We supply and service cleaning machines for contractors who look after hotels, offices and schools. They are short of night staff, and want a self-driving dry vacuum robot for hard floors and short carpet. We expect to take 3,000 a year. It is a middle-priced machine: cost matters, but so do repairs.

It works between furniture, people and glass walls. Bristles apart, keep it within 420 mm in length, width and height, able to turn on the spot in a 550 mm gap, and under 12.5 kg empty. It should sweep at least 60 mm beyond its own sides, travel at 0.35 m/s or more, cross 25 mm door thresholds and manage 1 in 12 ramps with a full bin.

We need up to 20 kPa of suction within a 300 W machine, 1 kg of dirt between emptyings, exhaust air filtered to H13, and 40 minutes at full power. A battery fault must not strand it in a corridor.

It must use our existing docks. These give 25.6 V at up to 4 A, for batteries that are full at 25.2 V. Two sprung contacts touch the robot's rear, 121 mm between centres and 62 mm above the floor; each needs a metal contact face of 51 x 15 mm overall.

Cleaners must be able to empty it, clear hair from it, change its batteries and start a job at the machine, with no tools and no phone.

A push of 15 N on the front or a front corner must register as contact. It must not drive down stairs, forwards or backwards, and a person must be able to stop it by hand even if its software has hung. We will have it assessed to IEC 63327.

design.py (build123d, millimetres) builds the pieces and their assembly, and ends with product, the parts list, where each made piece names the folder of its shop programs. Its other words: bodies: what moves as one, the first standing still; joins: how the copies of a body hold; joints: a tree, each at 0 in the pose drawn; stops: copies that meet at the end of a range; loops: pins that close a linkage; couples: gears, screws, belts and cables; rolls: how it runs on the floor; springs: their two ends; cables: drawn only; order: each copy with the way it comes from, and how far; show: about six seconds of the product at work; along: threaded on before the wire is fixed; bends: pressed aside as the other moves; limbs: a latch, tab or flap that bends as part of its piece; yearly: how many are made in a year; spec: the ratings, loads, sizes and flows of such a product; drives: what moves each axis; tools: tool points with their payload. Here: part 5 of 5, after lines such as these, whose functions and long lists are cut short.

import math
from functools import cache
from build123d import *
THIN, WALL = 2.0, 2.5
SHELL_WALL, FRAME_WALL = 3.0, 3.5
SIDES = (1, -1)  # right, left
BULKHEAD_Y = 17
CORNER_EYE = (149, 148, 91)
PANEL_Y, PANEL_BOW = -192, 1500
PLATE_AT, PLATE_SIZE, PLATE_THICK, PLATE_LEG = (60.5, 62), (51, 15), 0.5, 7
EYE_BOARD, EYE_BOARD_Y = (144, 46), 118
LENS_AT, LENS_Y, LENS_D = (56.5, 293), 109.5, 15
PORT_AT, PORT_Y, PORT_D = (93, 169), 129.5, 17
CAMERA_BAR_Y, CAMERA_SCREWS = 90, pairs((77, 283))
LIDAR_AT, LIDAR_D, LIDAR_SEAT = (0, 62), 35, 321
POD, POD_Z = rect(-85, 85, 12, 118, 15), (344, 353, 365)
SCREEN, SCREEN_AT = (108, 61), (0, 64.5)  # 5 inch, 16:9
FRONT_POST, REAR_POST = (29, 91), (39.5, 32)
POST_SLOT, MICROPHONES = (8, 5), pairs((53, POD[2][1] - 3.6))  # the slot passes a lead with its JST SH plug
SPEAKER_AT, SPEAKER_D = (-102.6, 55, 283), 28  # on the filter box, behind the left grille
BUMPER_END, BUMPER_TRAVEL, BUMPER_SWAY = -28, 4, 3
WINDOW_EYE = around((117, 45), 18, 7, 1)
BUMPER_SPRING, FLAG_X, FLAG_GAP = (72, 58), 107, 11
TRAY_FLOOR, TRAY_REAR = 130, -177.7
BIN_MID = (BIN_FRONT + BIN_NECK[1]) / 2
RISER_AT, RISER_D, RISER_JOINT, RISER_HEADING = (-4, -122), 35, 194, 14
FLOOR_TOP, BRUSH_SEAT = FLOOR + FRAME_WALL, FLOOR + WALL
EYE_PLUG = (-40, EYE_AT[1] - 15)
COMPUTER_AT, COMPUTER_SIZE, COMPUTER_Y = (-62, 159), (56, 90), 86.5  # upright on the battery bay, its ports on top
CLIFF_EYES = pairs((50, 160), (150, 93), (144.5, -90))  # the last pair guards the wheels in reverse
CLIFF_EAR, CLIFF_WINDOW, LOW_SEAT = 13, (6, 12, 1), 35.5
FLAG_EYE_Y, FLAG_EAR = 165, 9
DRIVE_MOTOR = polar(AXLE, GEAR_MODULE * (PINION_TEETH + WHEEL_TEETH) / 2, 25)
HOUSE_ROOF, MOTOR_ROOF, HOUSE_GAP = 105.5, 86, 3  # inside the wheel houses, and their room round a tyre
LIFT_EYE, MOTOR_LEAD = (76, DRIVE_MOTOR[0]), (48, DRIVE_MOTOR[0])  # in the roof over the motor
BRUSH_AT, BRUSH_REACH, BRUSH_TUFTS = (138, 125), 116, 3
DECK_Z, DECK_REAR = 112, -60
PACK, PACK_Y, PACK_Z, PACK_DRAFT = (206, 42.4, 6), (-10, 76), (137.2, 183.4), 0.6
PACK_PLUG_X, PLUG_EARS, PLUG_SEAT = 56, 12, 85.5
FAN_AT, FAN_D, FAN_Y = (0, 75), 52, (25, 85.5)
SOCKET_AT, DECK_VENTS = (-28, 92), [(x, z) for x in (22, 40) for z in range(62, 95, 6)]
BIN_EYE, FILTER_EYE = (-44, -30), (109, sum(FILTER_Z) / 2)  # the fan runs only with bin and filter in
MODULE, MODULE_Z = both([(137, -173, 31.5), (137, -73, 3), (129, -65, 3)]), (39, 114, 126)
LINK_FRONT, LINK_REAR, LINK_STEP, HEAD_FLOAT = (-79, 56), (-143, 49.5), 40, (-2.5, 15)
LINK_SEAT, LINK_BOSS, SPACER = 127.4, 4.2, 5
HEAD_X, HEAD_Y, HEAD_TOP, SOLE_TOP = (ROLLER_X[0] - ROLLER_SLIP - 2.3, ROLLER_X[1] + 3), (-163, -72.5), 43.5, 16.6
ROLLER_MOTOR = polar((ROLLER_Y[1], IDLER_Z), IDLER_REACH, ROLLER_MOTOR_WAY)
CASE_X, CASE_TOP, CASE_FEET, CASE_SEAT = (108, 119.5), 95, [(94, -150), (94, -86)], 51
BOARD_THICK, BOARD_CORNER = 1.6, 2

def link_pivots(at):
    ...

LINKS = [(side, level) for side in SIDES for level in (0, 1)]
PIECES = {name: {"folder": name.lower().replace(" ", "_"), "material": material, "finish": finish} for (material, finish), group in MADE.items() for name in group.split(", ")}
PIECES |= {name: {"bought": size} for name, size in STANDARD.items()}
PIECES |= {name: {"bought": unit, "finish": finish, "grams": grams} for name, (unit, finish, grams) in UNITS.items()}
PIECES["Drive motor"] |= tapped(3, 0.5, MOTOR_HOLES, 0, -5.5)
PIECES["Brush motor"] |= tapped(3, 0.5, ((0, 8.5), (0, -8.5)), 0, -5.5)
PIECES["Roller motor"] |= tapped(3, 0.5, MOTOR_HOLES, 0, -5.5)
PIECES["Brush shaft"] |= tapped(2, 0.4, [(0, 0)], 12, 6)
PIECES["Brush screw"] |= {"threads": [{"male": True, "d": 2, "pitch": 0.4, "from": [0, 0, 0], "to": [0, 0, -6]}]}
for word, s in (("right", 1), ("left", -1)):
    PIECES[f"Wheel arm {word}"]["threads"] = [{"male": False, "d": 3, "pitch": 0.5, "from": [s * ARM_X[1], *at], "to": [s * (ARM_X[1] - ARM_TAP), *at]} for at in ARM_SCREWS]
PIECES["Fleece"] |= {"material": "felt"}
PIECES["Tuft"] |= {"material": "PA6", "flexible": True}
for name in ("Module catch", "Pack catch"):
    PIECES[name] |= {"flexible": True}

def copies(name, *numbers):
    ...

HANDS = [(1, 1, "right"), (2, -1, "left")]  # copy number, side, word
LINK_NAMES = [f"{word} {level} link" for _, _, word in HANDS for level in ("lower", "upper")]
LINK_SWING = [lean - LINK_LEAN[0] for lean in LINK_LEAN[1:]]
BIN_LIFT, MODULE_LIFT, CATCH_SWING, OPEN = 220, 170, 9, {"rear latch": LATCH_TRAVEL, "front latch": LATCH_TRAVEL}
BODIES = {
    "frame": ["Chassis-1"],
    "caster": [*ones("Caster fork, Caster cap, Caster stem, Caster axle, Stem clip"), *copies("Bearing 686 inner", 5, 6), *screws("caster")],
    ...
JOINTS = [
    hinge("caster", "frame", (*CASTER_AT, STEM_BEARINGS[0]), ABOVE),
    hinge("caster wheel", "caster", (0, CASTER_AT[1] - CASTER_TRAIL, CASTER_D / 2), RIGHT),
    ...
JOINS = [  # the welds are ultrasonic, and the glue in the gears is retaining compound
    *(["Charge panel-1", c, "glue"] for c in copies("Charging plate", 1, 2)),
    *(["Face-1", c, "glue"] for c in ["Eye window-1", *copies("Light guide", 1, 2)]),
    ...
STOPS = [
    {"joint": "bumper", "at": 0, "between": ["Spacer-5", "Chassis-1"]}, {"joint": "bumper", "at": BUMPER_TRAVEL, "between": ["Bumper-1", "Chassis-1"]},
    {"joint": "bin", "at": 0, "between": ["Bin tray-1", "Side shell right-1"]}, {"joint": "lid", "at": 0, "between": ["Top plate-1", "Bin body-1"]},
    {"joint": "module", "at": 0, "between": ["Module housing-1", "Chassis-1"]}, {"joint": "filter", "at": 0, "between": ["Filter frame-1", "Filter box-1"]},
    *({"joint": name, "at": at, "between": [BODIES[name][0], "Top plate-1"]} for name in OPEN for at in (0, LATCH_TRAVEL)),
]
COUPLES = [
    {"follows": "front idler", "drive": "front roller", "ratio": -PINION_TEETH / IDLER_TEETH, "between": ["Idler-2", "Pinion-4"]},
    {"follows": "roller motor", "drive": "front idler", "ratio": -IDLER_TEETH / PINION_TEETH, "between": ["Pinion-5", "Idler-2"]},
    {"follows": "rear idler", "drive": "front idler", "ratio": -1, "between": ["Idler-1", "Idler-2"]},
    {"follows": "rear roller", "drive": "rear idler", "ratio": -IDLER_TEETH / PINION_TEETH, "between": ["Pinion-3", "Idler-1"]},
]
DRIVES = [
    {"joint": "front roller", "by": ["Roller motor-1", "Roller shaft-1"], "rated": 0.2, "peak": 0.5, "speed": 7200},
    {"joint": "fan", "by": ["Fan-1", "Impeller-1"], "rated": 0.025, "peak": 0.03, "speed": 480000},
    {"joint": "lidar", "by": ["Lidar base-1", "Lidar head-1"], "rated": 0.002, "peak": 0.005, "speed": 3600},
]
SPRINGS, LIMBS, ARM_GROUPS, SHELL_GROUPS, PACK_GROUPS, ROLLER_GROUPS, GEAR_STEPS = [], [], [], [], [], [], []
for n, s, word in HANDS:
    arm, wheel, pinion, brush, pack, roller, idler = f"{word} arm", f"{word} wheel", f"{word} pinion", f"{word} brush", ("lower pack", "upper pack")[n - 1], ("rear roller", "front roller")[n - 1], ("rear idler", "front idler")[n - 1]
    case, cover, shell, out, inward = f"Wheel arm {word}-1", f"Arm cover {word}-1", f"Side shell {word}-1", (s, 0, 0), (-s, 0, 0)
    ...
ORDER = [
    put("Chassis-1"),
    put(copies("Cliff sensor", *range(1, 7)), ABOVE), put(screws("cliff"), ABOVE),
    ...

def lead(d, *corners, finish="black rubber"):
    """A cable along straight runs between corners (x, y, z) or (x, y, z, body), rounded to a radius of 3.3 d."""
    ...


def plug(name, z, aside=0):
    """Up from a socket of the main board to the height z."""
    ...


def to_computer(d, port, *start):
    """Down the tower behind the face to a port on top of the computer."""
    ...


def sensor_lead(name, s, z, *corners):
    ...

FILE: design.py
# Rails
#   PACK 21.6 V (18 to 25.2), 15 A running and 21 A at peak: either pack alone can give it, through 2.5 mm2 wires, an XT60, a 30 A blade fuse, a shunt and an ideal diode.
#     A 26 V suppressor takes the surge of a pack that is plugged in, and what the motors give back
#   CHARGE 25.6 V, 4 A: the dock's constant-current, constant-voltage charger, through the plates and a fuse. It feeds PACK, and each pack through a switch of its own,
#     which the controller opens at C/10 by that pack's shunt, and outside 0 to 45 C by its thermistor
#   MOTOR 21.6 V, 20 A at peak: PACK through three transistors side by side. A flip-flop holds them on; the key, or the watchdog's reset, clears it without the controller
#   5 V, 4 A: step-down converter from PACK. The key or the dock starts it and the controller holds it on; the key held for 5 s stops it. Off, the packs give 0.1 mA
#   3.3 V, 0.8 A: step-down converter from 5 V, for the controller and all sensors
# Loads, with their driver or input and their cable
#   drive motors and encoders: an H-bridge each, held to 1.9 A (3.5 N m at the wheel), and timer inputs; six cores to "drive", with slack to draw a wheel module out and unplug it
#   brush motors: an H-bridge each, held to 0.5 A, its shunt on an analogue input to tell a jam; two cores to "brush"
#   roller motor: an H-bridge, held to 3.6 A, its shunt on an analogue input; two cores from "module" (JST VH) through the wiping contacts
#   fan: its own driver on MOTOR, 11.6 A, which it doesn't pass on a low pack; the controller slows it when the packs' shunts show 300 W; 1.5 mm2 cores to "fan" (XT30), and a wire to "fan speed"
#   computer: 5 V, 3.1 A, and a serial line, four cores to "computer" (JST VH); cameras, depth camera, lidar, screen with microphones, and speaker on its ports
#   cliff, wall and window sensors on analogue inputs, corner sensors on I2C, ultrasonic, bumper, lift, bin and filter sensors on digital inputs: a loom a side to "sensors"
#   key: two cores to "key"; eye board: 5 V and a dimming line to "eyes"
# The leads of the face have slack for it to stand 80 ahead while they are plugged. Those of pod and cameras end in JST SH plugs, 6 x 3, which pass the slots.
SOCKET_BACK, POST_LEAD = PLUG_SEAT + WALL, (REAR_POST[0], REAR_POST[1] - 4.5)
CABLES = [
    *(lead(3.6, *plug(name, rise, 3.6 * s), (PACK_PLUG_X + 8 * s, 110, z), (PACK_PLUG_X + 8 * s, SOCKET_BACK, z), finish=f"{colour} rubber")
      for name, rise, z in zip(("lower pack", "upper pack"), (102, 122), PACK_Z) for s, colour in zip(SIDES, ("red", "black"))),
    *(lead(1.5, *plug("thermistors", 92, s), (PACK_PLUG_X + s, 104, 118), (PACK_PLUG_X + s, 100 - 2 * s, z), (PACK_PLUG_X + s, SOCKET_BACK, z), finish="grey rubber") for s, z in zip(SIDES, PACK_Z)),
    lead(5, *plug("fan", 97), (-52, 110, 97), (-48, 76, 97), (-36, 46, 97), (-34, -14, 97), (0, -14, FAN_AT[1]), (0, FAN_Y[0] + 0.2, FAN_AT[1])),
    lead(1.5, *plug("fan speed", 91), (-50, 104, 92), (-46, 76, 92), (-31, 46, 93), (-29, 0, 93), (-6, 0, FAN_AT[1]), (-6, FAN_Y[0] + 0.2, FAN_AT[1]), finish="grey rubber"),
    lead(4, *plug("computer", 92), (-30, 136, 94), (COMPUTER_AT[0], 122, 94), (COMPUTER_AT[0], 96, 96), (COMPUTER_AT[0], 96, COMPUTER_AT[1] - COMPUTER_SIZE[1] / 2)),
    lead(3, *plug("module", 88), (-58, 90, 92), (-58, 0, 95), (SOCKET_AT[0], -32, SOCKET_AT[1]), (SOCKET_AT[0], DECK_REAR + 7.55, SOCKET_AT[1])),
    lead(3, (SOCKET_AT[0], MODULE[2][1] - SHELL_WALL - 3.7, SOCKET_AT[1], "module"), (SOCKET_AT[0], -86, SOCKET_AT[1], "module"), (12, -86, 96, "module"), (26, *ROLLER_MOTOR, "head"), (CASE_X[0] - 66, *ROLLER_MOTOR, "head")),
    to_computer(2.5, 0, (LENS_AT[0], CAMERA_BAR_Y, LENS_AT[1]), (LENS_AT[0], 78, LENS_AT[1]), (-30, 78, LENS_AT[1])),
    to_computer(2.5, 1, (-LENS_AT[0], CAMERA_BAR_Y, LENS_AT[1]), (-LENS_AT[0], 78, LENS_AT[1] + 3)),
    to_computer(2.5, 2, (0, 104, 306), (-6, 85, 306), (-64, 82, 304)),
    to_computer(2.5, 3, (-LIDAR_D / 2 - 1.5, 72, 313), (-32, 72, 308), (-70, 77, 305)),
    to_computer(2.5, 4, (-POST_LEAD[0], POST_LEAD[1] + 1.5, POD_Z[2] - 9), (-POST_LEAD[0], POST_LEAD[1], 338), (-POST_LEAD[0], POST_LEAD[1], 324), (-POST_LEAD[0], 36, 306), (-80, 78, 306)),
    *(to_computer(1.2, 5 + v / 7, (SPEAKER_AT[0] + 4.5, SPEAKER_AT[1] + 7.5, SPEAKER_AT[2] + v), (SPEAKER_AT[0] + 4.5, 78, SPEAKER_AT[2] + v)) for v in SIDES),
    *(lead(0.8, (x + u, y, POD_Z[1]), (x + u, y - 1, POD_Z[1] + 4), (x + u, SCREEN_AT[1] + 36.5, POD_Z[1] + 5), finish="grey rubber") for x, y in MICROPHONES for u in SIDES),
    lead(1.5, *plug("key", 98), (70, 118, 99), (78, 96, 120), (76, 94, 262), (72, 80, 282), (70, 78, 306), (POST_LEAD[0], 34, 306), (*POST_LEAD, 324), (*POST_LEAD, 351), (70, 64, 351), (70, 64, POD_Z[2] - 0.6), finish="grey rubber"),
    lead(3, *plug("eyes", 90), (-40, 116, 104), (EYE_PLUG[0], 100, 124), (EYE_PLUG[0], 100, EYE_PLUG[1]), (EYE_PLUG[0], EYE_BOARD_Y - BOARD_THICK, EYE_PLUG[1])),
    sensor_lead("presence", 1, 97, (104, 112, 97), (113, 96, 112), (113, 96, 140), (113, 92, 215), (FILTER_EYE[0], 50, FILTER_EYE[1]), (FILTER_EYE[0], BULKHEAD_Y + WALL + 3, FILTER_EYE[1])),
    sensor_lead("presence", -1, 97, (85, 104, 99), (84, 56, 99), (64, 30, 99), (-BIN_EYE[0] + 16, -14, 98), (-BIN_EYE[0], BIN_EYE[1], 98), (-BIN_EYE[0], BIN_EYE[1], DECK_Z - FRAME_WALL - 3)),
]
for n, s, word in HANDS:
    tab_x, (cx, cy, cz), eyes = PLATE_AT[0] + PLATE_SIZE[0] / 2 - PLATE_THICK / 2, CORNER_EYE, (WINDOW_EYE[0][0] + WINDOW_EYE[1][0]) / 2
    charge = [(120, 108, 98), (142, 89, 110), (146.5, 50, 117), (146.5, -58, 112), (152, -88, 56), (154, -104, 54), (154, -130, 54), (141, -158, 56), (122, -175, 58), (102, -180.5, 60), (tab_x, PANEL_Y + PLATE_LEG - 0.7, PLATE_AT[1])]
    CABLES += [
        lead(4, *plug(("drive", s), 96), (s * 60, 92, 99), (s * 50, 56, 100), (s * MOTOR_LEAD[0], MOTOR_LEAD[1], 100), (s * MOTOR_LEAD[0], MOTOR_LEAD[1], DRIVE_MOTOR[1] + 17.25, f"{word} arm")),
        lead(2.5, *plug(("brush", s), 86), (s * BRUSH_AT[0], BRUSH_AT[1], 88), (s * BRUSH_AT[0], BRUSH_AT[1], BRUSH_SEAT + 48)),
        lead(2, *plug(("charge", s), 92), *((s * x, y, z) for x, y, z in charge), finish="red rubber" if s > 0 else "black rubber"),
        sensor_lead("ultrasonic", s, 95, (100, 114, 96), (106, 108, 120), (106, 108, 150), (PORT_AT[0], 108, PORT_AT[1]), (PORT_AT[0], PORT_Y - 11, PORT_AT[1])),
        sensor_lead("corner", s, 92, (cx - 22, cy - 16, 94), (cx - 5.6, cy - 5.6, cz)),
        sensor_lead("wall", s, 86, (120, 146, 80), (155, 142, 76), (158, 136, 54), (168, 133, 54, "bumper"), (175, 133, 54, "bumper")),
        sensor_lead("window", s, 81, (eyes, 162, 79), (eyes, 164, 65), (eyes, 181.2, 65, "bumper"), (eyes, 181.2, WINDOW_EYE[2][1], "bumper")),
        sensor_lead("bumper", s, 81, (90, 167.6, 80), (90, 167.6, 46), (FLAG_X - 6, FLAG_EYE_Y, 46)),
        sensor_lead("front cliff", s, 83, (58, 167.6, 82), (58, 167.6, 52), (*CLIFF_EYES[0], 48), (*CLIFF_EYES[0], LOW_SEAT + WALL)),
        sensor_lead("side cliff", s, 89, (120, 102, 84), (*CLIFF_EYES[2], 62), (*CLIFF_EYES[2], LOW_SEAT + WALL)),
        sensor_lead("rear cliff", s, 92, (118, 104, 100), (138, 88, 113), (143.5, 50, 114.5), (143.5, -56, 110), (*CLIFF_EYES[4], 70), (*CLIFF_EYES[4], LOW_SEAT + WALL)),
        sensor_lead("lift", s, 94, (82, 104, 97), (82, 50, 99), (*LIFT_EYE, 99), (*LIFT_EYE, MOTOR_ROOF + WALL + 3)),
    ]

product = {
    "name": "ZACO commercial vacuum robot",
    "yearly": 3000,
    "pieces": PIECES,
    "bodies": BODIES,
    "joins": JOINS,
    "joints": JOINTS,
    "stops": STOPS,
    "loops": [{"between": [name, "head"], "at": [s * LINK_SEAT, *link_pivots(LINK_REAR)[k]], "axis": [1, 0, 0]} for name, (s, k) in list(zip(LINK_NAMES, LINKS))[1:]],
    "couples": COUPLES,
    "drives": DRIVES,
    "rolls": {"along": [0, 1, 0], "wheels": [["right wheel", "Tyre-1"], ["left wheel", "Tyre-2"], ["caster wheel", "Caster wheel-1"]]},
    "springs": SPRINGS,
    "limbs": LIMBS,
    "bends": [[c, "Chassis-1"] for c in copies("Module catch", 1, 2)],
    "cables": CABLES,
    "order": ORDER,
    "show": [
        {"light": True, "move": {"lidar": 360, "fan": 720}, "seconds": 0.6},
        {"move": {"roll": 450, "right brush": 1080, "left brush": -1080, "front roller": -2160, "lidar": 2160, "fan": 5040}, "seconds": 3, "steady": True},
        {"move": {"bumper": BUMPER_TRAVEL, LINK_NAMES[0]: LINK_SWING[1]}, "seconds": 0.4},
        {"move": {"bumper": 0, LINK_NAMES[0]: 0, "bin handle": 90}, "seconds": 0.7},
        {"move": {"bin": BIN_LIFT}, "seconds": 1.3},
    ],
    "tools": [{"on": "Bin tray-1", "at": [0, BIN_MID, TRAY_FLOOR + FRAME_WALL], "payload_kg": 1}],  # a full bin
    "spec": {"grams": 11300, "volts": 25.2, "watts": 300, "flows": [{"of": "air", "bar": 0.2, "in": [*RISER_AT, HEAD_TOP + 10], "out": [FAN_AT[0], FAN_Y[0] - 4, FAN_AT[1]], "bore": 8}]},
}
